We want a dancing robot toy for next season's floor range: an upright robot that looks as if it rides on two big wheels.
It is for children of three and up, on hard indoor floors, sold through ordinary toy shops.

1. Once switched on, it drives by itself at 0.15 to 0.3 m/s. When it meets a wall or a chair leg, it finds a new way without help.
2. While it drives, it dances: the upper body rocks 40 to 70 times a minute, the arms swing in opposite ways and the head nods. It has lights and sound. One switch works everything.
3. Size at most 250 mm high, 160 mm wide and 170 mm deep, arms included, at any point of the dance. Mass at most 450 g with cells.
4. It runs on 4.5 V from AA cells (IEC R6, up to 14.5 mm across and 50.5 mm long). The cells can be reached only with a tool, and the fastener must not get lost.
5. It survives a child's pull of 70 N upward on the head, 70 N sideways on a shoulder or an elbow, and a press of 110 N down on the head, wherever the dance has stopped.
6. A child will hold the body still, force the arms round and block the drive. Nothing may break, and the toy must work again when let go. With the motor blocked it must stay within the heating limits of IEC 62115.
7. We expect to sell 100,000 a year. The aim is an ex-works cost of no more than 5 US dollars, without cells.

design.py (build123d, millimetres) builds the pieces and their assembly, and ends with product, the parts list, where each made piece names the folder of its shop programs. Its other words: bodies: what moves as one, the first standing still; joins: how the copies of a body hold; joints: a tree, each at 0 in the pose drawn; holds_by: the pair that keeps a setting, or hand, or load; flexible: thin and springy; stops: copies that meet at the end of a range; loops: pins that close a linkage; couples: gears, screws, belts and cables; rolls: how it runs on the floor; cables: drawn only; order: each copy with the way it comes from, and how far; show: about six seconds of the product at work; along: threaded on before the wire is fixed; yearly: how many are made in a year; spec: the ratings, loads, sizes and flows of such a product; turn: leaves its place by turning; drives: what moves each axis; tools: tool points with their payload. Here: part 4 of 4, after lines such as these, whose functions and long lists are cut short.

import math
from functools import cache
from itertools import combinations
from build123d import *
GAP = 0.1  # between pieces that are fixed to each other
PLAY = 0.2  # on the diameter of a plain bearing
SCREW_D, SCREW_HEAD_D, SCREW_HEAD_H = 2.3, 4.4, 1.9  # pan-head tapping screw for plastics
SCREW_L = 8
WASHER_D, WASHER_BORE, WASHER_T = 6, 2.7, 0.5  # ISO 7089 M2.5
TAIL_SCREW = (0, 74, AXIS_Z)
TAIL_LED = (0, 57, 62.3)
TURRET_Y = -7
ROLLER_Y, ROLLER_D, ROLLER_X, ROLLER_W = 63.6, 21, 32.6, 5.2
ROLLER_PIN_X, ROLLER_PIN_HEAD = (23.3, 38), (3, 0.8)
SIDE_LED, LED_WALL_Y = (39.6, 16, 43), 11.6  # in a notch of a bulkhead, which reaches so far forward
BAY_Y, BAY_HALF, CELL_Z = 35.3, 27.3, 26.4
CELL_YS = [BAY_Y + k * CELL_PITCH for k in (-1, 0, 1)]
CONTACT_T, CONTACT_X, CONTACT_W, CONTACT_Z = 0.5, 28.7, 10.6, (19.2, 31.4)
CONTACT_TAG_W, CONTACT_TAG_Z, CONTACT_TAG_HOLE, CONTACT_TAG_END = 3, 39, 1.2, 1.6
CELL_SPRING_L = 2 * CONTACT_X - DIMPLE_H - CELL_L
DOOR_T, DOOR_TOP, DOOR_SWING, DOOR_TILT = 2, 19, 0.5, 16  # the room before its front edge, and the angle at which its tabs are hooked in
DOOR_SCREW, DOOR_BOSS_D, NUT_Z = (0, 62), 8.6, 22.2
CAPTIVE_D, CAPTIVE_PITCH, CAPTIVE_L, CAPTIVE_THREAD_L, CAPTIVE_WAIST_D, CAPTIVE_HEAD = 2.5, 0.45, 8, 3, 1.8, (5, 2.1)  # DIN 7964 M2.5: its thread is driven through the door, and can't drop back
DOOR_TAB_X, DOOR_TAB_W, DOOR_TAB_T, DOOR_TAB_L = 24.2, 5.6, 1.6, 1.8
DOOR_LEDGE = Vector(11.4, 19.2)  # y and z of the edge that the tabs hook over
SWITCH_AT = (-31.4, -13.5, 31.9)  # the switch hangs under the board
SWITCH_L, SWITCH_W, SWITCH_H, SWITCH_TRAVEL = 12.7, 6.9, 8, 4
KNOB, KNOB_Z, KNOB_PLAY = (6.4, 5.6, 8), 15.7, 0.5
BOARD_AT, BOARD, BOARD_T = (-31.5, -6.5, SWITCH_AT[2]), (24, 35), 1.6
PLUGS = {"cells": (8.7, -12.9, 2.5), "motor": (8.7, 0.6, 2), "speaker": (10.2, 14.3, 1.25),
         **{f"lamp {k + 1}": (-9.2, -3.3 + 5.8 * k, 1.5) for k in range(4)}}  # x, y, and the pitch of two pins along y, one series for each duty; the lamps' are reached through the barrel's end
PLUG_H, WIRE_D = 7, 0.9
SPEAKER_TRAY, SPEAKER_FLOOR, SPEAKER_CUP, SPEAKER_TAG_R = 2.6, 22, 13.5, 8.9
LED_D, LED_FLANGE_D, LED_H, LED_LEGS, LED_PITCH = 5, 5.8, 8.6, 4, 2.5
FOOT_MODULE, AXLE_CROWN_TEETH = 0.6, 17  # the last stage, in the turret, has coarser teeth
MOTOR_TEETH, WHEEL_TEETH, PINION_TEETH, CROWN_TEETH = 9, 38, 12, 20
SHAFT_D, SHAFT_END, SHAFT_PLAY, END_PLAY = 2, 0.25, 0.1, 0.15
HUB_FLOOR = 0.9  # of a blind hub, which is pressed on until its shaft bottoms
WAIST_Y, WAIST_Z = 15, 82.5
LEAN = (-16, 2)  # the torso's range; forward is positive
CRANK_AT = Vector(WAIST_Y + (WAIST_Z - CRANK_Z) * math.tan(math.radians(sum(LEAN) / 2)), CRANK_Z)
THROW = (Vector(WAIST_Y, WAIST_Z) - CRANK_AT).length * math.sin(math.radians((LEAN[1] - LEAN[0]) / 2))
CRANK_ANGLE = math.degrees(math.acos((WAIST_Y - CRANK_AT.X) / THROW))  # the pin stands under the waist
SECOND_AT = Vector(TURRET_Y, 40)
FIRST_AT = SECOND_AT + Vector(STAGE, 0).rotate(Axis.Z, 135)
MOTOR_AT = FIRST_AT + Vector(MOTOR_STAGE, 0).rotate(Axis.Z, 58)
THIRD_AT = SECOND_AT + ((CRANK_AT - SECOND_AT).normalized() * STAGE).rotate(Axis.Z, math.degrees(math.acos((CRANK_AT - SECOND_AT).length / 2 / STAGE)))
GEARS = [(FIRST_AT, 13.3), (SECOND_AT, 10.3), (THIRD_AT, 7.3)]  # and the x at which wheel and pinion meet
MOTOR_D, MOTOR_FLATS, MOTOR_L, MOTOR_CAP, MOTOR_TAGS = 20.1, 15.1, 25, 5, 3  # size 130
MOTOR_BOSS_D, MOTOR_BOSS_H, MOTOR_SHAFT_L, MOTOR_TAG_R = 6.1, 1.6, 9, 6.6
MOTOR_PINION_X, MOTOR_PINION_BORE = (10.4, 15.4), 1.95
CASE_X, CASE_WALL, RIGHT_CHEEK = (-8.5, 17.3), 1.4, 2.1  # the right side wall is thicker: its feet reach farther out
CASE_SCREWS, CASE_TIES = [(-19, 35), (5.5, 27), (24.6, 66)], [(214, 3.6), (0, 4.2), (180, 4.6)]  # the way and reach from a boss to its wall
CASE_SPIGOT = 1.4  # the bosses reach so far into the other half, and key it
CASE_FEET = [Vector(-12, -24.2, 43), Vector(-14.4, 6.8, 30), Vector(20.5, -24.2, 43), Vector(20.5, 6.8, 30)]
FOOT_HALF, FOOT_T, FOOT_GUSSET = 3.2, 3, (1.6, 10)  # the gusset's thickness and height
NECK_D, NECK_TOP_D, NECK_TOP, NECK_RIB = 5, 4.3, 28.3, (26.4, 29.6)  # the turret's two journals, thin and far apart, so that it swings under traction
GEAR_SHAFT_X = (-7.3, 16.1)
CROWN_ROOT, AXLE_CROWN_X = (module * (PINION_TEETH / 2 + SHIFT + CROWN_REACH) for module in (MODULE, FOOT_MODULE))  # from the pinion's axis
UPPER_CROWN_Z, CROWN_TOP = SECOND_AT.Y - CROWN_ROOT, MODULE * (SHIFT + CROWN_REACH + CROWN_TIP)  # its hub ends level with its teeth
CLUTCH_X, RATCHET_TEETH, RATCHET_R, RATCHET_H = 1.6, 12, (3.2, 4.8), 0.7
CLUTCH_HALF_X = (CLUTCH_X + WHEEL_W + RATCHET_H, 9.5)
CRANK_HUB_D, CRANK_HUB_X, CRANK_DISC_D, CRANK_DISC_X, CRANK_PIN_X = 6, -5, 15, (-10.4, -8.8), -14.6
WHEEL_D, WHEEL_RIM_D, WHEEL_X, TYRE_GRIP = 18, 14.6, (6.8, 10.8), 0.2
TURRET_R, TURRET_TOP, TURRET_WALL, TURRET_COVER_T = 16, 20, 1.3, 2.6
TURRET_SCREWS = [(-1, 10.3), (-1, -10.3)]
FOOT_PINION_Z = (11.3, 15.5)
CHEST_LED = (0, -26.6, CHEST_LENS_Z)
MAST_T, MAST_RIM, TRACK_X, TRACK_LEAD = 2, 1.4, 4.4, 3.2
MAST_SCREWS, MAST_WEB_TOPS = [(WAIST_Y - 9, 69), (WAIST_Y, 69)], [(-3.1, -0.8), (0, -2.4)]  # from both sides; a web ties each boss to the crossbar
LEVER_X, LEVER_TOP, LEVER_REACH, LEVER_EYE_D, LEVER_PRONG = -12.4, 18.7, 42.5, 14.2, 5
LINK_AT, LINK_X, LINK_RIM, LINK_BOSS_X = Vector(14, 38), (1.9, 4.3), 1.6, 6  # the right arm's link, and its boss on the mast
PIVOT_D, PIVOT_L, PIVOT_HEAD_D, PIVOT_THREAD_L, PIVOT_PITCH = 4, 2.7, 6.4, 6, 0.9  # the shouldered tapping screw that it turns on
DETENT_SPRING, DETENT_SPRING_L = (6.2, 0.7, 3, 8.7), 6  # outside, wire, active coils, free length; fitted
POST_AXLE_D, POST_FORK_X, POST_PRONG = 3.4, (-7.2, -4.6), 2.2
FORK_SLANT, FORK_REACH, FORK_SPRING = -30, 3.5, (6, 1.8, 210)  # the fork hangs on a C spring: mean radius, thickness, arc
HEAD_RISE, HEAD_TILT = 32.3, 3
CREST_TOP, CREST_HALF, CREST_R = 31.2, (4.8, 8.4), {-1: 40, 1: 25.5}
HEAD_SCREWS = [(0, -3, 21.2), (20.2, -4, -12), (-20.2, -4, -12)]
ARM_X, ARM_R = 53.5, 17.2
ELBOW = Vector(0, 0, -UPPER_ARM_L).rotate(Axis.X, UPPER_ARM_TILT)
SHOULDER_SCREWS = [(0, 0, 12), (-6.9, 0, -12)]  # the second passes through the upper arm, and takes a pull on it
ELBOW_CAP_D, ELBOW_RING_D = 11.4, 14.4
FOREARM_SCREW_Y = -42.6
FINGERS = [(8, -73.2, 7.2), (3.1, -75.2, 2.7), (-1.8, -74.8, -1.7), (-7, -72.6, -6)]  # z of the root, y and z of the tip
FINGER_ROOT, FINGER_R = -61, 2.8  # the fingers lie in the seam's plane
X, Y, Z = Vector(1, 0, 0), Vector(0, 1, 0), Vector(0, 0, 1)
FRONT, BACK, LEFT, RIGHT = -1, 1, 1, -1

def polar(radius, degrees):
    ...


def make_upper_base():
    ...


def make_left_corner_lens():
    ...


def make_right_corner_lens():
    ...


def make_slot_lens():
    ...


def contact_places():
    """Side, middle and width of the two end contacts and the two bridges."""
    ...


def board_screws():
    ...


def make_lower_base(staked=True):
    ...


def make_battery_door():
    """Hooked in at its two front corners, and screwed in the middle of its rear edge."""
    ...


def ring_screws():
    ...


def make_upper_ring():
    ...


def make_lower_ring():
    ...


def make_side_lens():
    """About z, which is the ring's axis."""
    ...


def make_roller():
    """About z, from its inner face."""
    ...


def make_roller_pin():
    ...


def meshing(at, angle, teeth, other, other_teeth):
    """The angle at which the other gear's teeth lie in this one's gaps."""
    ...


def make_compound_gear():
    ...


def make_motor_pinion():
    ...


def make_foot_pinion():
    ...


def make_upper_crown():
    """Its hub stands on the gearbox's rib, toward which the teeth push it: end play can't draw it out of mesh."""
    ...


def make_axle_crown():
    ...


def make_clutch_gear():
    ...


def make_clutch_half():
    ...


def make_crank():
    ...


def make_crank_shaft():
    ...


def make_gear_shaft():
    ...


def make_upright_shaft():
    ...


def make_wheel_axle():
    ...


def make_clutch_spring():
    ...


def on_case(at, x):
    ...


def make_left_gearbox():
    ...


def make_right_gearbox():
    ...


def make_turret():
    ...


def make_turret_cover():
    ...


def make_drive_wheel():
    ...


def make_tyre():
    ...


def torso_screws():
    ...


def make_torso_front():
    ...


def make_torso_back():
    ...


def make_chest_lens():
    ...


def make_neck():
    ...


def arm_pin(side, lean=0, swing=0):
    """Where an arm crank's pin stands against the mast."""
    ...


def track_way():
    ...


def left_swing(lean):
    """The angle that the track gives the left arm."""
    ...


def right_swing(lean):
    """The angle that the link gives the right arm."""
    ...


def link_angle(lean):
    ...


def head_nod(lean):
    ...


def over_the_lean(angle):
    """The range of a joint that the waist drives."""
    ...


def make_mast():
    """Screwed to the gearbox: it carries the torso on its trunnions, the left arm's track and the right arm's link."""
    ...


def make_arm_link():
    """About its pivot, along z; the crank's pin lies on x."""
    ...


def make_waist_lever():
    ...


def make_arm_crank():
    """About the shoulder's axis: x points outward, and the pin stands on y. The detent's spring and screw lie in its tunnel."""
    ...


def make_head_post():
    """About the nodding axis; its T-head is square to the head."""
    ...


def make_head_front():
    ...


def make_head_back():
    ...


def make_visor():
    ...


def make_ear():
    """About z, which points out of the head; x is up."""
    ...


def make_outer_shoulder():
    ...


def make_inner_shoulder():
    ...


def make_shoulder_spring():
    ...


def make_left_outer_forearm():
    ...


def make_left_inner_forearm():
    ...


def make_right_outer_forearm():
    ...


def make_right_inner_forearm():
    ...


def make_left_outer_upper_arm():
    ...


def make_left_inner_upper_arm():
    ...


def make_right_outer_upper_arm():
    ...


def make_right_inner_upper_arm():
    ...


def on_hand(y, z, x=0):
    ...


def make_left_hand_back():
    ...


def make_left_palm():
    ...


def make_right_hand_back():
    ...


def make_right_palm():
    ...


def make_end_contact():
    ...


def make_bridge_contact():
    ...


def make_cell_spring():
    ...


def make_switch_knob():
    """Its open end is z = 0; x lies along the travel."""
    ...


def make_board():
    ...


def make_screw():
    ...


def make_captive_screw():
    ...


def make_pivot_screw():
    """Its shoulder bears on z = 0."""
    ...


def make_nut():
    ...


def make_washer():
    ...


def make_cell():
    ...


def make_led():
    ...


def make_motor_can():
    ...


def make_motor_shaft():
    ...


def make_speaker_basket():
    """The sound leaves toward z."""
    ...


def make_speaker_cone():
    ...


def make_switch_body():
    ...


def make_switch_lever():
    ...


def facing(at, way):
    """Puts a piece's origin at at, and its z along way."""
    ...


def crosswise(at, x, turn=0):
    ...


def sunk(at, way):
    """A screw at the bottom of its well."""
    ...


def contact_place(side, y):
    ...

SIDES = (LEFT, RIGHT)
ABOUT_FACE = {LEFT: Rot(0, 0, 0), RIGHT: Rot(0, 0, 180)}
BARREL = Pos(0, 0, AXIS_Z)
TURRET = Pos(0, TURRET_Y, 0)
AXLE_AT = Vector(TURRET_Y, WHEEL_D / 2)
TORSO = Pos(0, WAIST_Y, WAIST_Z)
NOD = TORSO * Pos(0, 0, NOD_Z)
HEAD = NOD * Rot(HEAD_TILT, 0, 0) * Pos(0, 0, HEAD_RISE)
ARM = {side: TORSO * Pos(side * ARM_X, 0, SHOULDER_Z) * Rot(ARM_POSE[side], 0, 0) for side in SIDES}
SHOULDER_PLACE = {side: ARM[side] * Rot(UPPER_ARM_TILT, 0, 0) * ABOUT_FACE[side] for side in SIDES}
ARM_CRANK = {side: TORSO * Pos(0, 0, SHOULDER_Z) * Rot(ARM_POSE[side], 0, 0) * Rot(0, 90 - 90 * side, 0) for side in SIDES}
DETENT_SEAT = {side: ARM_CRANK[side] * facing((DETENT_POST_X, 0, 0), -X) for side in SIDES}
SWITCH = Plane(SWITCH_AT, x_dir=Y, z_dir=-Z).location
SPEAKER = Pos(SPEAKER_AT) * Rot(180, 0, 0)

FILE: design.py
LAMPS = [TORSO * Plane(CHEST_LED, x_dir=X, z_dir=-Y).location, *(Plane((side * SIDE_LED[0], *SIDE_LED[1:]), x_dir=Y, z_dir=X * side).location for side in SIDES), Pos(TAIL_LED)]
CELL_WAYS = (LEFT, RIGHT, LEFT)  # where each cell's plus lies
SECOND_TURN = -90
GEAR_TURNS = [meshing(SECOND_AT, SECOND_TURN, WHEEL_TEETH, FIRST_AT, PINION_TEETH), SECOND_TURN, meshing(SECOND_AT, SECOND_TURN, PINION_TEETH, THIRD_AT, WHEEL_TEETH)]
MOTOR_TURN = meshing(FIRST_AT, GEAR_TURNS[0], WHEEL_TEETH, MOTOR_AT, MOTOR_TEETH)
CLUTCH_TURN = meshing(THIRD_AT, GEAR_TURNS[2], PINION_TEETH, CRANK_AT, WHEEL_TEETH)

if __name__ == "__main__":
    screw, washer, led, roller_pin, shoulder_spring = make_screw(), make_washer(), make_led(), make_roller_pin(), make_shoulder_spring()
    upper_ring, lower_ring, side_lens, roller = make_upper_ring(), make_lower_ring(), make_side_lens(), make_roller()
    compound_gear, gear_shaft, drive_wheel, tyre = make_compound_gear(), make_gear_shaft(), make_drive_wheel(), make_tyre()
    end_contact, bridge_contact, cell_spring, cell = make_end_contact(), make_bridge_contact(), make_cell_spring(), make_cell()
    inner_shoulder, outer_shoulder, arm_crank, ear = make_inner_shoulder(), make_outer_shoulder(), make_arm_crank(), make_ear()
    assembly = Compound(children=[
        Pos() * make_lower_base(),  # Lower base-1
        Pos() * make_upper_base(),  # Upper base-1
        Pos() * make_left_corner_lens(),  # Left corner lens-1
        Pos() * make_right_corner_lens(),  # Right corner lens-1
        Pos() * make_slot_lens(),  # Slot lens-1
        Pos() * make_battery_door(),  # Battery door-1
        sunk(TAIL_SCREW, -Z) * screw,  # Tail screw-1
        facing((*DOOR_SCREW, DOOR_TOP - DOOR_T), -Z) * make_captive_screw(),  # Door screw-1
        Pos(*DOOR_SCREW, NUT_Z) * make_nut(),  # Door nut-1
        *[BARREL * ABOUT_FACE[side] * upper_ring for side in SIDES],  # Upper ring
        *[BARREL * ABOUT_FACE[side] * lower_ring for side in SIDES],  # Lower ring
        *[BARREL * ABOUT_FACE[side] * Plane.YZ.location * side_lens for side in SIDES],  # Side lens
        *[BARREL * ABOUT_FACE[side] * sunk(at, -Z) * screw for side in SIDES for at in ring_screws()],  # Ring screw
        *[facing((side * ROLLER_PIN_X[0], ROLLER_Y, ROLLER_D / 2), X * -side) * roller_pin for side in SIDES],  # Roller pin
        *[facing((side * ROLLER_X, ROLLER_Y, ROLLER_D / 2), X * side) * roller for side in SIDES],  # Roller

        *[contact_place(side, y) * end_contact for side, y, _ in contact_places()[:2]],  # End contact
        *[contact_place(side, y) * bridge_contact for side, y, _ in contact_places()[2:]],  # Bridge contact
        *[facing((-way * CONTACT_X, y, CELL_Z), X * way) * cell_spring for y, way in zip(CELL_YS, CELL_WAYS)],  # Cell spring
        *[facing((way * (CELL_SPRING_L - CONTACT_X), y, CELL_Z), X * way) * cell for y, way in zip(CELL_YS, CELL_WAYS)],  # Cell
        Pos(BOARD_AT) * make_board(),  # Board-1
        *[Pos(at + Z * BOARD_T) * screw for at in board_screws()],  # Board screw
        SWITCH * make_switch_body(),  # Switch body-1
        SWITCH * make_switch_lever(),  # Switch lever-1
        Pos(SWITCH_AT[0], SWITCH_AT[1] - SWITCH_TRAVEL / 2, KNOB_Z + KNOB[2]) * Rot(0, 0, 90) * make_switch_knob(),  # Switch knob-1
        SPEAKER * make_speaker_basket(),  # Speaker basket-1
        SPEAKER * make_speaker_cone(),  # Speaker cone-1
        *[place * led for place in LAMPS],  # LED

        Pos() * make_left_gearbox(),  # Left gearbox-1
        Pos() * make_right_gearbox(),  # Right gearbox-1
        *[sunk(on_case(at, -CASE_SPIGOT), -X) * screw for at in CASE_SCREWS],  # Gearbox screw
        *[Pos(at + Z * FOOT_T) * screw for at in CASE_FEET],  # Foot screw
        crosswise(MOTOR_AT, CASE_X[1]) * Rot(180, 0, 0) * make_motor_can(),  # Motor can-1
        crosswise(MOTOR_AT, CASE_X[1]) * Rot(180, 0, 0) * make_motor_shaft(),  # Motor shaft-1
        crosswise(MOTOR_AT, MOTOR_PINION_X[0], MOTOR_TURN) * make_motor_pinion(),  # Motor pinion-1
        *[crosswise(at, GEAR_SHAFT_X[0]) * gear_shaft for at, _ in GEARS],  # Gear shaft
        *[crosswise(at, x, turn) * compound_gear for (at, x), turn in zip(GEARS, GEAR_TURNS)],  # Compound gear
        crosswise(CRANK_AT, CASE_X[1] + END_PLAY) * make_crank_shaft(),  # Crank shaft-1
        crosswise(CRANK_AT, CLUTCH_X, CLUTCH_TURN) * make_clutch_gear(),  # Clutch gear-1
        crosswise(CRANK_AT, CLUTCH_HALF_X[0], CLUTCH_TURN + 180 / RATCHET_TEETH) * Rot(180, 0, 0) * make_clutch_half(),  # Clutch half-1
        crosswise(CRANK_AT, CRANK_HUB_X) * make_clutch_spring(),  # Clutch spring-1
        crosswise(CRANK_AT, 0, CRANK_ANGLE) * make_crank(),  # Crank-1

        TURRET * Pos(0, 0, FOOT_PINION_Z[0] + HUB_FLOOR) * make_upright_shaft(),  # Upright shaft-1
        TURRET * Pos(0, 0, UPPER_CROWN_Z) * make_upper_crown(),  # Upper crown-1
        TURRET * Pos(0, 0, FOOT_PINION_Z[0]) * make_foot_pinion(),  # Foot pinion-1
        TURRET * make_turret(),  # Turret-1
        TURRET * make_turret_cover(),  # Turret cover-1
        *[TURRET * facing((x, y, WHEEL_D / 2 - TURRET_COVER_T), -Z) * screw for x, y in TURRET_SCREWS],  # Turret screw
        crosswise(AXLE_AT, 0) * make_wheel_axle(),  # Wheel axle-1
        crosswise(AXLE_AT, AXLE_CROWN_X, 90) * Rot(180, 0, 0) * make_axle_crown(),  # Axle crown-1
        *[facing(on_case(AXLE_AT, side * sum(WHEEL_X) / 2), X * side) * drive_wheel for side in SIDES],  # Drive wheel
        *[facing(on_case(AXLE_AT, side * sum(WHEEL_X) / 2), X * side) * tyre for side in SIDES],  # Tyre

        TORSO * make_mast(),  # Mast-1
        *[facing(on_case(at, CASE_X[side > 0]), X * side) * screw for side in SIDES for at in MAST_SCREWS],  # Mast screw
        TORSO * crosswise(LINK_AT, -LINK_X[1], link_angle(0)) * make_arm_link(),  # Arm link-1
        TORSO * facing(on_case(LINK_AT, GAP - LINK_X[0]), -X) * make_pivot_screw(),  # Link screw-1
        TORSO * Pos(LEVER_X, 0, 0) * make_waist_lever(),  # Waist lever-1
        TORSO * make_torso_front(),  # Torso front-1
        TORSO * make_torso_back(),  # Torso back-1
        TORSO * make_chest_lens(),  # Chest lens-1
        TORSO * make_neck(),  # Neck-1
        *[TORSO * sunk(at, Y) * screw for at in torso_screws()],  # Torso screw

        NOD * make_head_post(),  # Head post-1
        HEAD * make_head_front(),  # Head front-1
        HEAD * make_head_back(),  # Head back-1
        HEAD * make_visor(),  # Visor-1
        *[HEAD * Plane((0, 0, 0), x_dir=Z, z_dir=X * side).location * ear for side in SIDES],  # Ear
        *[HEAD * sunk(at, Y) * screw for at in HEAD_SCREWS],  # Head screw

        *[ARM_CRANK[side] * arm_crank for side in SIDES],  # Arm crank
        *[DETENT_SEAT[side] * Pos(0, 0, -DETENT_SPRING_L) * shoulder_spring for side in SIDES],  # Shoulder spring
        *[DETENT_SEAT[side] * washer for side in SIDES],  # Crank washer
        *[DETENT_SEAT[side] * Pos(0, 0, WASHER_T) * screw for side in SIDES],  # Crank screw
        *[SHOULDER_PLACE[side] * inner_shoulder for side in SIDES],  # Inner shoulder
        *[SHOULDER_PLACE[side] * outer_shoulder for side in SIDES],  # Outer shoulder
        *[SHOULDER_PLACE[side] * sunk(at, -X) * screw for at in SHOULDER_SCREWS for side in SIDES],  # Shoulder screw
        *[ARM[side] * sunk((0, FOREARM_SCREW_Y, ELBOW.Z), X * -side) * screw for side in SIDES],  # Forearm screw
        ARM[LEFT] * make_left_inner_upper_arm(),  # Left inner upper arm-1
        ARM[LEFT] * make_left_outer_upper_arm(),  # Left outer upper arm-1
        ARM[LEFT] * make_left_inner_forearm(),  # Left inner forearm-1
        ARM[LEFT] * make_left_outer_forearm(),  # Left outer forearm-1
        ARM[LEFT] * make_left_hand_back(),  # Left hand back-1
        ARM[LEFT] * make_left_palm(),  # Left palm-1
        ARM[RIGHT] * make_right_inner_upper_arm(),  # Right inner upper arm-1
        ARM[RIGHT] * make_right_outer_upper_arm(),  # Right outer upper arm-1
        ARM[RIGHT] * make_right_inner_forearm(),  # Right inner forearm-1
        ARM[RIGHT] * make_right_outer_forearm(),  # Right outer forearm-1
        ARM[RIGHT] * make_right_hand_back(),  # Right hand back-1
        ARM[RIGHT] * make_right_palm(),  # Right palm-1
    ])


# ======== Product ========

def listed(vector):
    return [round(v, 3) for v in vector]


def copies(name, *numbers):
    return [f"{name}-{k}" for k in numbers]


def ones(*names):
    return [f"{name}-1" for name in names]


def made(material, finish, *names, **more):
    return {name: {"folder": name.lower().replace(" ", "_"), "material": material, "finish": finish, **more} for name in names}


def steel_screw(name, grams, d, pitch, start, end):
    return {"bought": name, "finish": "zinc steel", "material": "steel", "grams": grams, "threads": [{"male": True, "d": d, "pitch": pitch, "from": [0, 0, start], "to": [0, 0, end]}]}


def hinge(name, on, moves, at, axis=X, **more):
    return {"name": name, "type": "hinge", "on": on, "moves": moves, "at": listed(at), "axis": listed(axis), **more}


def pin_in_slot(slotted, pinned, x, at, along):
    return {"type": "slot", "between": [slotted, pinned], "at": listed(on_case(at, x)), "axis": listed(X), "along": listed(on_case(along, 0))}


def geared(follows, drive, ratio, *between):
    return {"follows": follows, "drive": drive, "ratio": ratio, "between": list(between)}


def put(names, way=None, travel=60):
    step = {"put": [names] if isinstance(names, str) else names}
    return step if way is None else {**step, "from": listed(way), "travel": travel}


def group(name, *steps):
    return {"group": name, "steps": list(steps)}


def arm_body(side, k):
    halves = ("inner upper arm", "outer upper arm", "inner forearm", "outer forearm", "hand back", "palm")
    return [f"{side} {name}-1" for name in halves] + [f"{name}-{k}" for name in ("Inner shoulder", "Outer shoulder", "Arm crank", "Shoulder spring", "Crank washer", "Crank screw", "Forearm screw")] + copies("Shoulder screw", k, k + 2)


def arm_steps(side, k, out):
    return [group(f"{side} hand", put(f"{side} palm-1"), put(f"{side} hand back-1", out, 20)),
            group(f"{side} arm", put(f"{side} inner upper arm-1"), put(f"Inner shoulder-{k}", -out, 30), put(f"{side} inner forearm-1", -out, 30),
                  put(f"{side} outer upper arm-1", out, 30), put(f"@{side} hand", out, 30), put(f"{side} outer forearm-1", out, 30), put(f"Outer shoulder-{k}", out, 30),
                  put([*copies("Shoulder screw", k, k + 2), f"Forearm screw-{k}"], -out, 30), put(f"Arm crank-{k}", -out, 20),
                  *(put(f"{name}-{k}", -out, 40) for name in ("Shoulder spring", "Crank washer", "Crank screw")))]


def plug_pin(plug, pin):
    x, y, pitch = PLUGS[plug]
    return Vector(BOARD_AT) + Vector(x, y + (pin - 0.5) * pitch, BOARD_T)


def lead(colour, plug, pin, way, end, end_way, torso_from=99):
    """A wire from its plug on the board, through the points of its way, to its terminal."""
    start = plug_pin(plug, pin)
    points = [start, start + Z * PLUG_H, *map(Vector, way), Vector(end)]
    ways = [Z, Z, *((c - b).normalized() + (b - a).normalized() for a, b, c in zip(points[1:], points[2:], points[3:])), end_way]
    return {"d": WIRE_D, "finish": f"{colour} plastic",
            "through": [["torso" if k - 2 >= torso_from else "base", listed(p), listed(w.normalized())] for k, (p, w) in enumerate(zip(points, ways))]}


def across_base(lane):
    """The way from the board's side to the motor's, behind the gearbox."""
    return [(x, y, 44 + 1.2 * lane) for x, y in ((-19, 28), (0, 30.5), (19, 27.5))]


def lamp_leads(k, way, **more):
    legs = [(LAMPS[k] * Pos(s * LED_PITCH / 2, 0, -LED_LEGS)).position for s in (-1, 1)]
    return [lead(colour, f"lamp {k + 1}", n, way(n), legs[n], Plane(LAMPS[k]).z_dir, **more) for n, colour in enumerate(("yellow", "white"))]


WHITE, BLACK, BLUE, IVORY = "white plastic", "black plastic", "#1546d8 translucent plastic", "#eee9d8 plastic"
MOTOR = "small brushed DC motor 130, 6 V, 12500 rpm, knurled shaft"
SLIDE_SWITCH = "slide switch SPDT, 12.7 x 6.9, 4 mm travel, lever 4"
LOUDSPEAKER = "small loudspeaker 28 x 5, 16 ohm, 0.5 W"
WAIST, STEP_DOWN = Vector(WAIST_Y, WAIST_Z), WHEEL_TEETH / PINION_TEETH
ARM_PIN = {side: WAIST + arm_pin(side) for side in SIDES}
TAG_Z = CONTACT_TAG_Z - CONTACT_TAG_END
FINGERTIP = on_hand(FINGERS[1][1] - FINGER_R, FINGERS[1][2])
OUT_OF_THE_FACE = (-Y).rotate(Axis.X, HEAD_TILT)

product = {
    "name": "Dancing robot",
    "yearly": 100000,

    "pieces": {
        **made("ABS", WHITE, "Lower base", set=True),
        **made("ABS", WHITE, "Upper base", "Battery door", "Torso front", "Torso back", "Head front", "Head back", "Inner shoulder", "Outer shoulder",
               "Left inner forearm", "Left outer forearm", "Right inner forearm", "Right outer forearm"),
        **made("ABS", BLACK, "Upper ring", "Lower ring", "Neck", "Visor", "Ear", "Turret cover", "Switch knob", "Left inner upper arm", "Left outer upper arm",
               "Right inner upper arm", "Right outer upper arm", "Left hand back", "Left palm", "Right hand back", "Right palm"),
        **made("ABS", "light grey plastic", "Left gearbox", "Right gearbox"),
        **made("ABS", BLUE, "Side lens", "Chest lens", "Slot lens", "Left corner lens", "Right corner lens"),  # the clear grade, MABS: it takes a fall, and cements to the shells
        **made("acetal (POM)", BLACK, "Turret"),
        **made("PP", BLACK, "Roller", "Drive wheel"),
        **made("rubber NR", "black rubber", "Tyre"),
        **made("acetal (POM)", IVORY, "Motor pinion", "Compound gear", "Clutch gear", "Clutch half", "Crank", "Upper crown", "Foot pinion", "Axle crown",
               "Mast", "Waist lever", "Arm crank", "Arm link", "Head post"),
        **made("cold-heading steel C10C", "steel", "Gear shaft", "Crank shaft", "Upright shaft", "Wheel axle", "Roller pin"),
        **made("spring steel", "nickel", "End contact", "Bridge contact", "Cell spring"),
        **made("spring steel", "steel", "Clutch spring", "Shoulder spring"),
        **made("FR4", "green plastic", "Board"),
        **{f"{name} screw": {"bought": f"TAPPING {SCREW_D}x{SCREW_L}"}
           for name in ("Tail", "Ring", "Gearbox", "Foot", "Turret", "Board", "Mast", "Torso", "Head", "Crank", "Shoulder", "Forearm")},
        "Door screw": steel_screw(f"captive pan-head screw with waisted shank, M{CAPTIVE_D} x {CAPTIVE_L}", 0.5, CAPTIVE_D, CAPTIVE_PITCH, CAPTIVE_THREAD_L - CAPTIVE_L, -CAPTIVE_L),
        "Link screw": steel_screw(f"shouldered tapping screw {SCREW_D} x {PIVOT_THREAD_L}, shoulder {PIVOT_D} x {PIVOT_L}", 0.85, SCREW_D, -PIVOT_PITCH, 0, -PIVOT_THREAD_L),
        "Door nut": {"bought": "ISO4032 M2.5"},
        "Crank washer": {"bought": "ISO7089 M2.5"},
        "Cell": {"bought": "CELL AA"},
        "LED": {"bought": "LED 5", "finish": "clear"},
        "Motor can": {"bought": MOTOR, "finish": "zinc steel", "material": "steel", "grams": 16.6},
        "Motor shaft": {"bought": MOTOR, "finish": "steel", "material": "steel", "grams": 0.27},
        "Switch body": {"bought": SLIDE_SWITCH, "finish": "nickel", "material": "steel", "grams": 1.54},
        "Switch lever": {"bought": SLIDE_SWITCH, "finish": BLACK, "material": "PA6", "grams": 0.3},
        "Speaker basket": {"bought": LOUDSPEAKER, "finish": "zinc steel", "material": "steel", "grams": 5.3},
        "Speaker cone": {"bought": LOUDSPEAKER, "finish": BLACK, "material": "PET", "grams": 0.16, "flexible": True},
    },
    "bodies": {
        "base": ones("Lower base"),
        "motor rotor": ones("Motor shaft", "Motor pinion"),
        "first gear": ["Compound gear-1"],
        "second gear": ["Compound gear-2"],
        "third gear": ["Compound gear-3"],
        # The clutch gear runs loose on the crank shaft, and is one with it only until its ratchet jumps
        "crank": ones("Crank shaft", "Clutch gear", "Clutch half", "Clutch spring", "Crank"),
        "upright shaft": ones("Upright shaft", "Upper crown", "Foot pinion"),
        "turret": ones("Turret", "Turret cover") + copies("Turret screw", 1, 2),
        "wheels": ones("Wheel axle", "Axle crown") + copies("Drive wheel", 1, 2) + copies("Tyre", 1, 2),
        "left roller": ["Roller pin-1", "Roller-1"],
        "right roller": ["Roller pin-2", "Roller-2"],
        "switch": ones("Switch lever", "Switch knob"),
        "torso": ones("Torso front", "Torso back", "Chest lens", "Neck", "Waist lever", "LED") + copies("Torso screw", 1, 2, 3, 4),
        "head": ones("Head post", "Head front", "Head back", "Visor") + copies("Ear", 1, 2) + copies("Head screw", 1, 2, 3),
        "arm link": ones("Arm link"),
        "left arm": arm_body("Left", 1),
        "right arm": arm_body("Right", 2),
    },
    "joins": [
        *(ones(a, b) + ["glue"] for a, b in (("Left corner lens", "Upper base"), ("Right corner lens", "Upper base"), ("Slot lens", "Upper base"), ("Chest lens", "Torso front"),
                                             ("Visor", "Head front"), ("Speaker basket", "Lower base"), ("Left hand back", "Left palm"), ("Right hand back", "Right palm"),
                                             ("Left outer upper arm", "Left inner upper arm"), ("Right outer upper arm", "Right inner upper arm"))),
        *(ones(a, b) + ["press"] for a, b in (("Motor pinion", "Motor shaft"), ("Clutch half", "Crank shaft"), ("Crank", "Crank shaft"), ("Upper crown", "Upright shaft"),
                                              ("Foot pinion", "Upright shaft"), ("Axle crown", "Wheel axle"), ("Switch knob", "Switch lever"))),
        ["Lower base-1", "Door nut-1", "stake"],
        *([f"{a}-{k}", b, "press"] for k in (1, 2) for a, b in (("Drive wheel", "Wheel axle-1"), ("Tyre", f"Drive wheel-{k}"), ("Roller", f"Roller pin-{k}"))),
        *([f"{name} contact-{k}", "Lower base-1", "glue"] for name in ("End", "Bridge") for k in (1, 2)),
        *([f"LED-{k}", seat, "glue"] for k, seat in enumerate(ones("Chest lens", "Lower base", "Lower base", "Slot lens"), 1)),
        *([f"Cell spring-{k}", contact, "solder"] for k, contact in enumerate(("Bridge contact-2", "Bridge contact-1", "End contact-2"), 1)),
        ["Switch body-1", "Board-1", "solder"],
        ["Motor can-1", "Left gearbox-1", "snap"],
    ],
    "joints": [
        hinge("crank", "base", "crank", on_case(CRANK_AT, CLUTCH_X)),
        *(hinge(name, "base", name, on_case(at, x)) for name, (at, x) in zip(("first gear", "second gear", "third gear"), GEARS)),
        hinge("motor", "base", "motor rotor", on_case(MOTOR_AT, CASE_X[1])),
        hinge("upright shaft", "base", "upright shaft", (0, TURRET_Y, NECK_TOP), Z),
        hinge("swivel", "base", "turret", (0, TURRET_Y, TURRET_TOP), Z),
        hinge("wheels", "turret", "wheels", on_case(AXLE_AT, 0)),
        *(hinge(name, "base", name, (side * (ROLLER_X + ROLLER_W / 2), ROLLER_Y, ROLLER_D / 2)) for name, side in (("left roller", LEFT), ("right roller", RIGHT))),
        hinge("waist", "base", "torso", on_case(WAIST, 0), range=list(LEAN)),
        hinge("left shoulder", "torso", "left arm", ARM[LEFT].position, range=over_the_lean(left_swing)),
        hinge("right shoulder", "torso", "right arm", ARM[RIGHT].position, range=over_the_lean(right_swing)),
        hinge("arm link", "base", "arm link", on_case(WAIST + LINK_AT, -sum(LINK_X) / 2), range=over_the_lean(link_angle)),
        hinge("neck", "torso", "head", NOD.position, range=over_the_lean(head_nod)),
        {"name": "switch", "type": "slide", "on": "base", "moves": "switch", "at": list(SWITCH_AT), "axis": listed(Y), "range": [0, SWITCH_TRAVEL],
         "holds_by": ones("Switch lever", "Switch body")},
    ],
    "stops": [*({"joint": "waist", "at": lean, "between": ones(half, "Left gearbox")} for lean, half in zip(LEAN, ("Torso back", "Torso front"))),
              *({"joint": "neck", "at": nod, "between": ones(half, "Neck")} for nod, half in zip(over_the_lean(head_nod), ("Head back", "Head front")))],
    "loops": [
        pin_in_slot("torso", "crank", LEVER_X, CRANK_AT + polar(THROW, CRANK_ANGLE), Vector(0, 1)),
        pin_in_slot("base", "left arm", TRACK_X - 1, ARM_PIN[LEFT], track_way()),
        {"between": ["arm link", "right arm"], "at": listed(on_case(ARM_PIN[RIGHT], -sum(LINK_X) / 2)), "axis": listed(X)},
        pin_in_slot("head", "right arm", sum(POST_FORK_X) / 2, ARM_PIN[RIGHT], polar(1, FORK_SLANT)),
    ],
    "couples": [
        geared("third gear", "crank", -STEP_DOWN, "Compound gear-3", "Clutch gear-1"),
        geared("second gear", "third gear", -STEP_DOWN, "Compound gear-2", "Compound gear-3"),
        geared("first gear", "second gear", -STEP_DOWN, "Compound gear-1", "Compound gear-2"),
        geared("motor", "first gear", -WHEEL_TEETH / MOTOR_TEETH, "Motor pinion-1", "Compound gear-1"),
        geared("upright shaft", "second gear", PINION_TEETH / CROWN_TEETH, "Upper crown-1", "Compound gear-2"),
        # Foot pinion, crown gear and turret are a differential. This ratio holds while the turret stands; wheels that are held back swing it instead
        geared("wheels", "upright shaft", -PINION_TEETH / AXLE_CROWN_TEETH, "Axle crown-1", "Foot pinion-1"),
    ],
    # On 4.5 V the motor gives 0.6 mN m at 7,300 rpm and 2.7 at stall. 134 to 1 to the crank, whose clutch slips at 55 mN m; 32 to 1 to the wheels. Gears and journals are greased.
    "drives": [{"joint": "crank", "by": ones("Motor can", "Motor shaft"), "rated": 0.04, "peak": 0.055, "speed": 327}],
    "tools": [{"on": f"{name} palm-1", "at": listed((ARM[side] * Pos(FINGERTIP.X * side, FINGERTIP.Y, FINGERTIP.Z)).position), "payload_kg": 0}  # the hands hold nothing
              for name, side in (("Left", LEFT), ("Right", RIGHT))],
    "rolls": {"along": listed(-Y), "wheels": [["wheels", "Tyre-1"], ["left roller", "Roller-1"], ["right roller", "Roller-2"]], "driven_by": "wheels"},
    # Supply: one rail, 4.5 V from three R6 cells, 0.35 A running and 0.9 A at the most, through plug J1, a resettable fuse, a polarity guard and the slide switch, which is also the stop.
    # Motor: by J2, with a diode and a capacitor, behind a resettable fuse of its own that holds 0.25 A and trips at 0.5: it runs on 0.17 A, and stalls on over 0.6.
    # Speaker: by J3, switched by the voice chip through a transistor and 10 ohms, with a diode across its coil: 0.17 A and 0.48 W at the peaks, half of that on average.
    # Four LEDs, 12 mA each: the chip's two flash outputs, through resistors, each by its own plug, J4 to J7. No brakes, encoders or sensors. All leads are AWG 28.
    # Cells, motor, speaker and lamps have plugs of four series (JST EH, JST PH, PicoBlade, JST ZH), so that a lead fits no socket of another duty.
    "cables": [
        lead("red", "cells", 0, [(-24, -14, 46), (-24.5, 12, 44), *across_base(0)[:2], (18, 24, 41)], (CONTACT_X, CELL_YS[0], TAG_Z), X),
        lead("black", "cells", 1, [(-26, -13, 44), (-26.5, 22, 42), (-21, 38, 41), (-22, 47, 38.5)], (-CONTACT_X, CELL_YS[2], TAG_Z), -X),
        *(lead(colour, "motor", n, [(-22, 1 + n, 49.5 - 1.2 * n), (-21.5, 14, 49 + 1.2 * n), *across_base(4 + n), (38, 12, 54 + n), (51, MOTOR_AT.X + way * MOTOR_TAG_R + 6, 57)],
               (CASE_X[1] + MOTOR_L + MOTOR_TAGS, MOTOR_AT.X + way * MOTOR_TAG_R, MOTOR_AT.Y), -X) for n, (colour, way) in enumerate((("red", BACK), ("black", FRONT)))),
        *(lead("blue", "speaker", n, [(-22.4 + 1.2 * n, 15, 46.4 - 1.2 * n), *across_base(1 + n), (27 + 2 * n, 13, 41), (33 + 3 * n, 5, 37)],
               (SPEAKER * Pos(3 * n - 1.5, -SPEAKER_TAG_R, -SPEAKER_TRAY - 1.3)).position, -Z) for n in (0, 1)),
        *lamp_leads(0, lambda n: [(-31, -7 + 1.4 * n, 56), (-15, -1 + 1.2 * n, 66), (-10.5, 1.2 * n, 75), (-3 + n, 0.6 * n, 86), (-2.5 + n, -1, 106), (-2 + 3 * n, -2, 115)], torso_from=3),
        *lamp_leads(1, lambda n: [(-32, 8 + n, 52 + 1.4 * n), *across_base(7 + n), (28 + n, 17 + 2.4 * n, 46.5)]),
        *lamp_leads(2, lambda n: [(-35, 5.5 - 1.5 * n, 45.5 + n), (-31 + 2 * n, 11.5, 44)]),
        *lamp_leads(3, lambda n: [(-34, 13 + 2 * n, 49.5), (-16, 40 + 2 * n, 48 + n), (2 * n - 3, 54 + n, 51 - 2 * n)]),
    ],
    "order": [
        group("axle", put("Wheel axle-1"), put("Axle crown-1", X, 20), put("Drive wheel-1", X, 20), put("Drive wheel-2", -X, 20), put("Tyre-1", X, 20), put("Tyre-2", -X, 20)),
        group("upright", put("Upright shaft-1"), put("Upper crown-1", Z, 20)),
        group("motor", put(ones("Motor can", "Motor shaft")), put("Motor pinion-1", -X, 15)),
        group("gearbox", put("Left gearbox-1"), put(copies("Gear shaft", 1, 2, 3), -X, 30), *(put(gear, -X, 30) for gear in copies("Compound gear", 1, 2, 3)),
              put("Crank shaft-1", X, 35), *(put(name, -X, 30) for name in ones("Clutch half", "Clutch gear", "Clutch spring")), put("@upright", -X, 40),
              put("Right gearbox-1", -X, 30), put(copies("Gearbox screw", 1, 2, 3), -X, 20), put("Crank-1", -X, 20), put("Turret-1", -Z, 30), put("Foot pinion-1", -Z, 20),
              put("@axle", -Z, 25), put("Turret cover-1", -Z, 20), put(copies("Turret screw", 1, 2), -Z, 20), put("@motor", X, 45)),
        *(group(contact, put(contact), put(f"Cell spring-{k}", X * way, 10)) for k, (contact, way) in enumerate(zip(("Bridge contact-2", "Bridge contact-1", "End contact-2"), CELL_WAYS), 1)),
        group("board", put("Board-1"), put(ones("Switch body", "Switch lever"), -Z, 15), put("Switch knob-1", -Z, 15)),
        group("cover", put("Upper base-1"), put(ones("Left corner lens", "Right corner lens"), -Z, 35), put("Slot lens-1", -Z, 40), put("LED-4", -Z, 30)),
        *arm_steps("Left", 1, X), *arm_steps("Right", 2, -X),
        group("chest", put("Torso front-1"), put("Chest lens-1", Y, 45), put("LED-1", Y, 30)),
        group("face", put("Head front-1"), put("Visor-1", -OUT_OF_THE_FACE, 35), put(copies("Ear", 1, 2), -OUT_OF_THE_FACE, 20)),
        group("mast", put("Mast-1"), put("Waist lever-1", -X, 20)),
        # The chest lies face down as a nest, and each part drops into its own seat in it
        group("body", put("@chest"), put("Neck-1", Y, 45), {"put": ["Head post-1"], "path": [[0, 1.9, 0], [0, 0, -27], [0, 30, 0]]},
              put("@Right arm", on_case(polar(1, FORK_SLANT), 0), 100), put("Arm link-1", X, 6), put("@mast", Y, 40), put("Link screw-1", -X, 20),
              put("@Left arm", on_case(track_way(), 0), 100), put("Torso back-1", Y, 60), put(copies("Torso screw", 1, 2, 3, 4), Y, 40),
              put("@face", OUT_OF_THE_FACE, 40), put("Head back-1", -OUT_OF_THE_FACE, 40), put(copies("Head screw", 1, 2, 3), -OUT_OF_THE_FACE, 40)),
        put("Lower base-1"), *({"put": [f"Roller pin-{k}"], "path": [[side * (ROLLER_PIN_X[0] - ROLLER_PIN_X[1] - PLAY), 0, 0], [0, 0, 45]]} for k, side in enumerate(SIDES, 1)),
        put("Roller-1", X, 15), put("Roller-2", -X, 15), put("Door nut-1", Z, 30),
        *(put(name, -Z, 30) for name in ("End contact-1", "@End contact-2", "@Bridge contact-1", "@Bridge contact-2")),
        put(ones("Speaker basket", "Speaker cone"), Z, 30), put("@board", Z, 35), put(copies("Board screw", 1, 2), Z, 25),
        put("@gearbox", Z, 55), put(copies("Foot screw", 1, 2, 3, 4), Z, 50), put(copies("LED", 2, 3), Z, 15), put("@cover", Z, 40), put("Tail screw-1", -Z, 40),
        put("@body", Z, 60), put(copies("Mast screw", 3, 4), -X, 50), put(copies("Mast screw", 1, 2), X, 50),
        *({"put": [f"Upper ring-{k}"], "path": [[0, 0, 9.6], [30 * side, 0, 0]]} for k, side in enumerate(SIDES, 1)),
        put(copies("Side lens", 1, 2), -Z, 65), put(copies("Lower ring", 1, 2), -Z, 45), put(copies("Ring screw", 1, 2, 3, 4), -Z, 40),
        *(put(cell, -Z, 25) for cell in copies("Cell", 1, 2, 3)),
        {"put": ["Battery door-1"], "turn": {"at": listed(on_case(DOOR_LEDGE, 0)), "axis": listed(X), "angle": -DOOR_TILT},
         "path": [listed(on_case(polar(DOOR_TAB_L + 0.4, -DOOR_TILT), 0)), [0, 0, -25]]}, put("Door screw-1", -Z, 20),
    ],
    "show": [
        {"move": {"switch": SWITCH_TRAVEL}, "light": True, "seconds": 0.5},
        {"move": {"crank": -1440}, "seconds": 4.4, "steady": True},
        {"move": {"swivel": -360}, "seconds": 1},
    ],
    "spec": {"grams": 370, "size": [None, None, 220], "volts": 4.5,
             "loads": [{"on": copy, "newtons": newtons, "way": listed(way), "at": listed(at.position)} for copy, newtons, way, at in (
                 ("Head back-1", 70, Z, HEAD * Pos(0, 0, CREST_TOP)), ("Head back-1", 110, -Z, HEAD * Pos(0, 0, CREST_TOP)),
                 ("Inner shoulder-1", 70, X, ARM[LEFT] * Pos(0, 0, ARM_R)), ("Left outer upper arm-1", 70, X, ARM[LEFT] * Pos(ELBOW + X * ELBOW_CAP_D)))]},
}
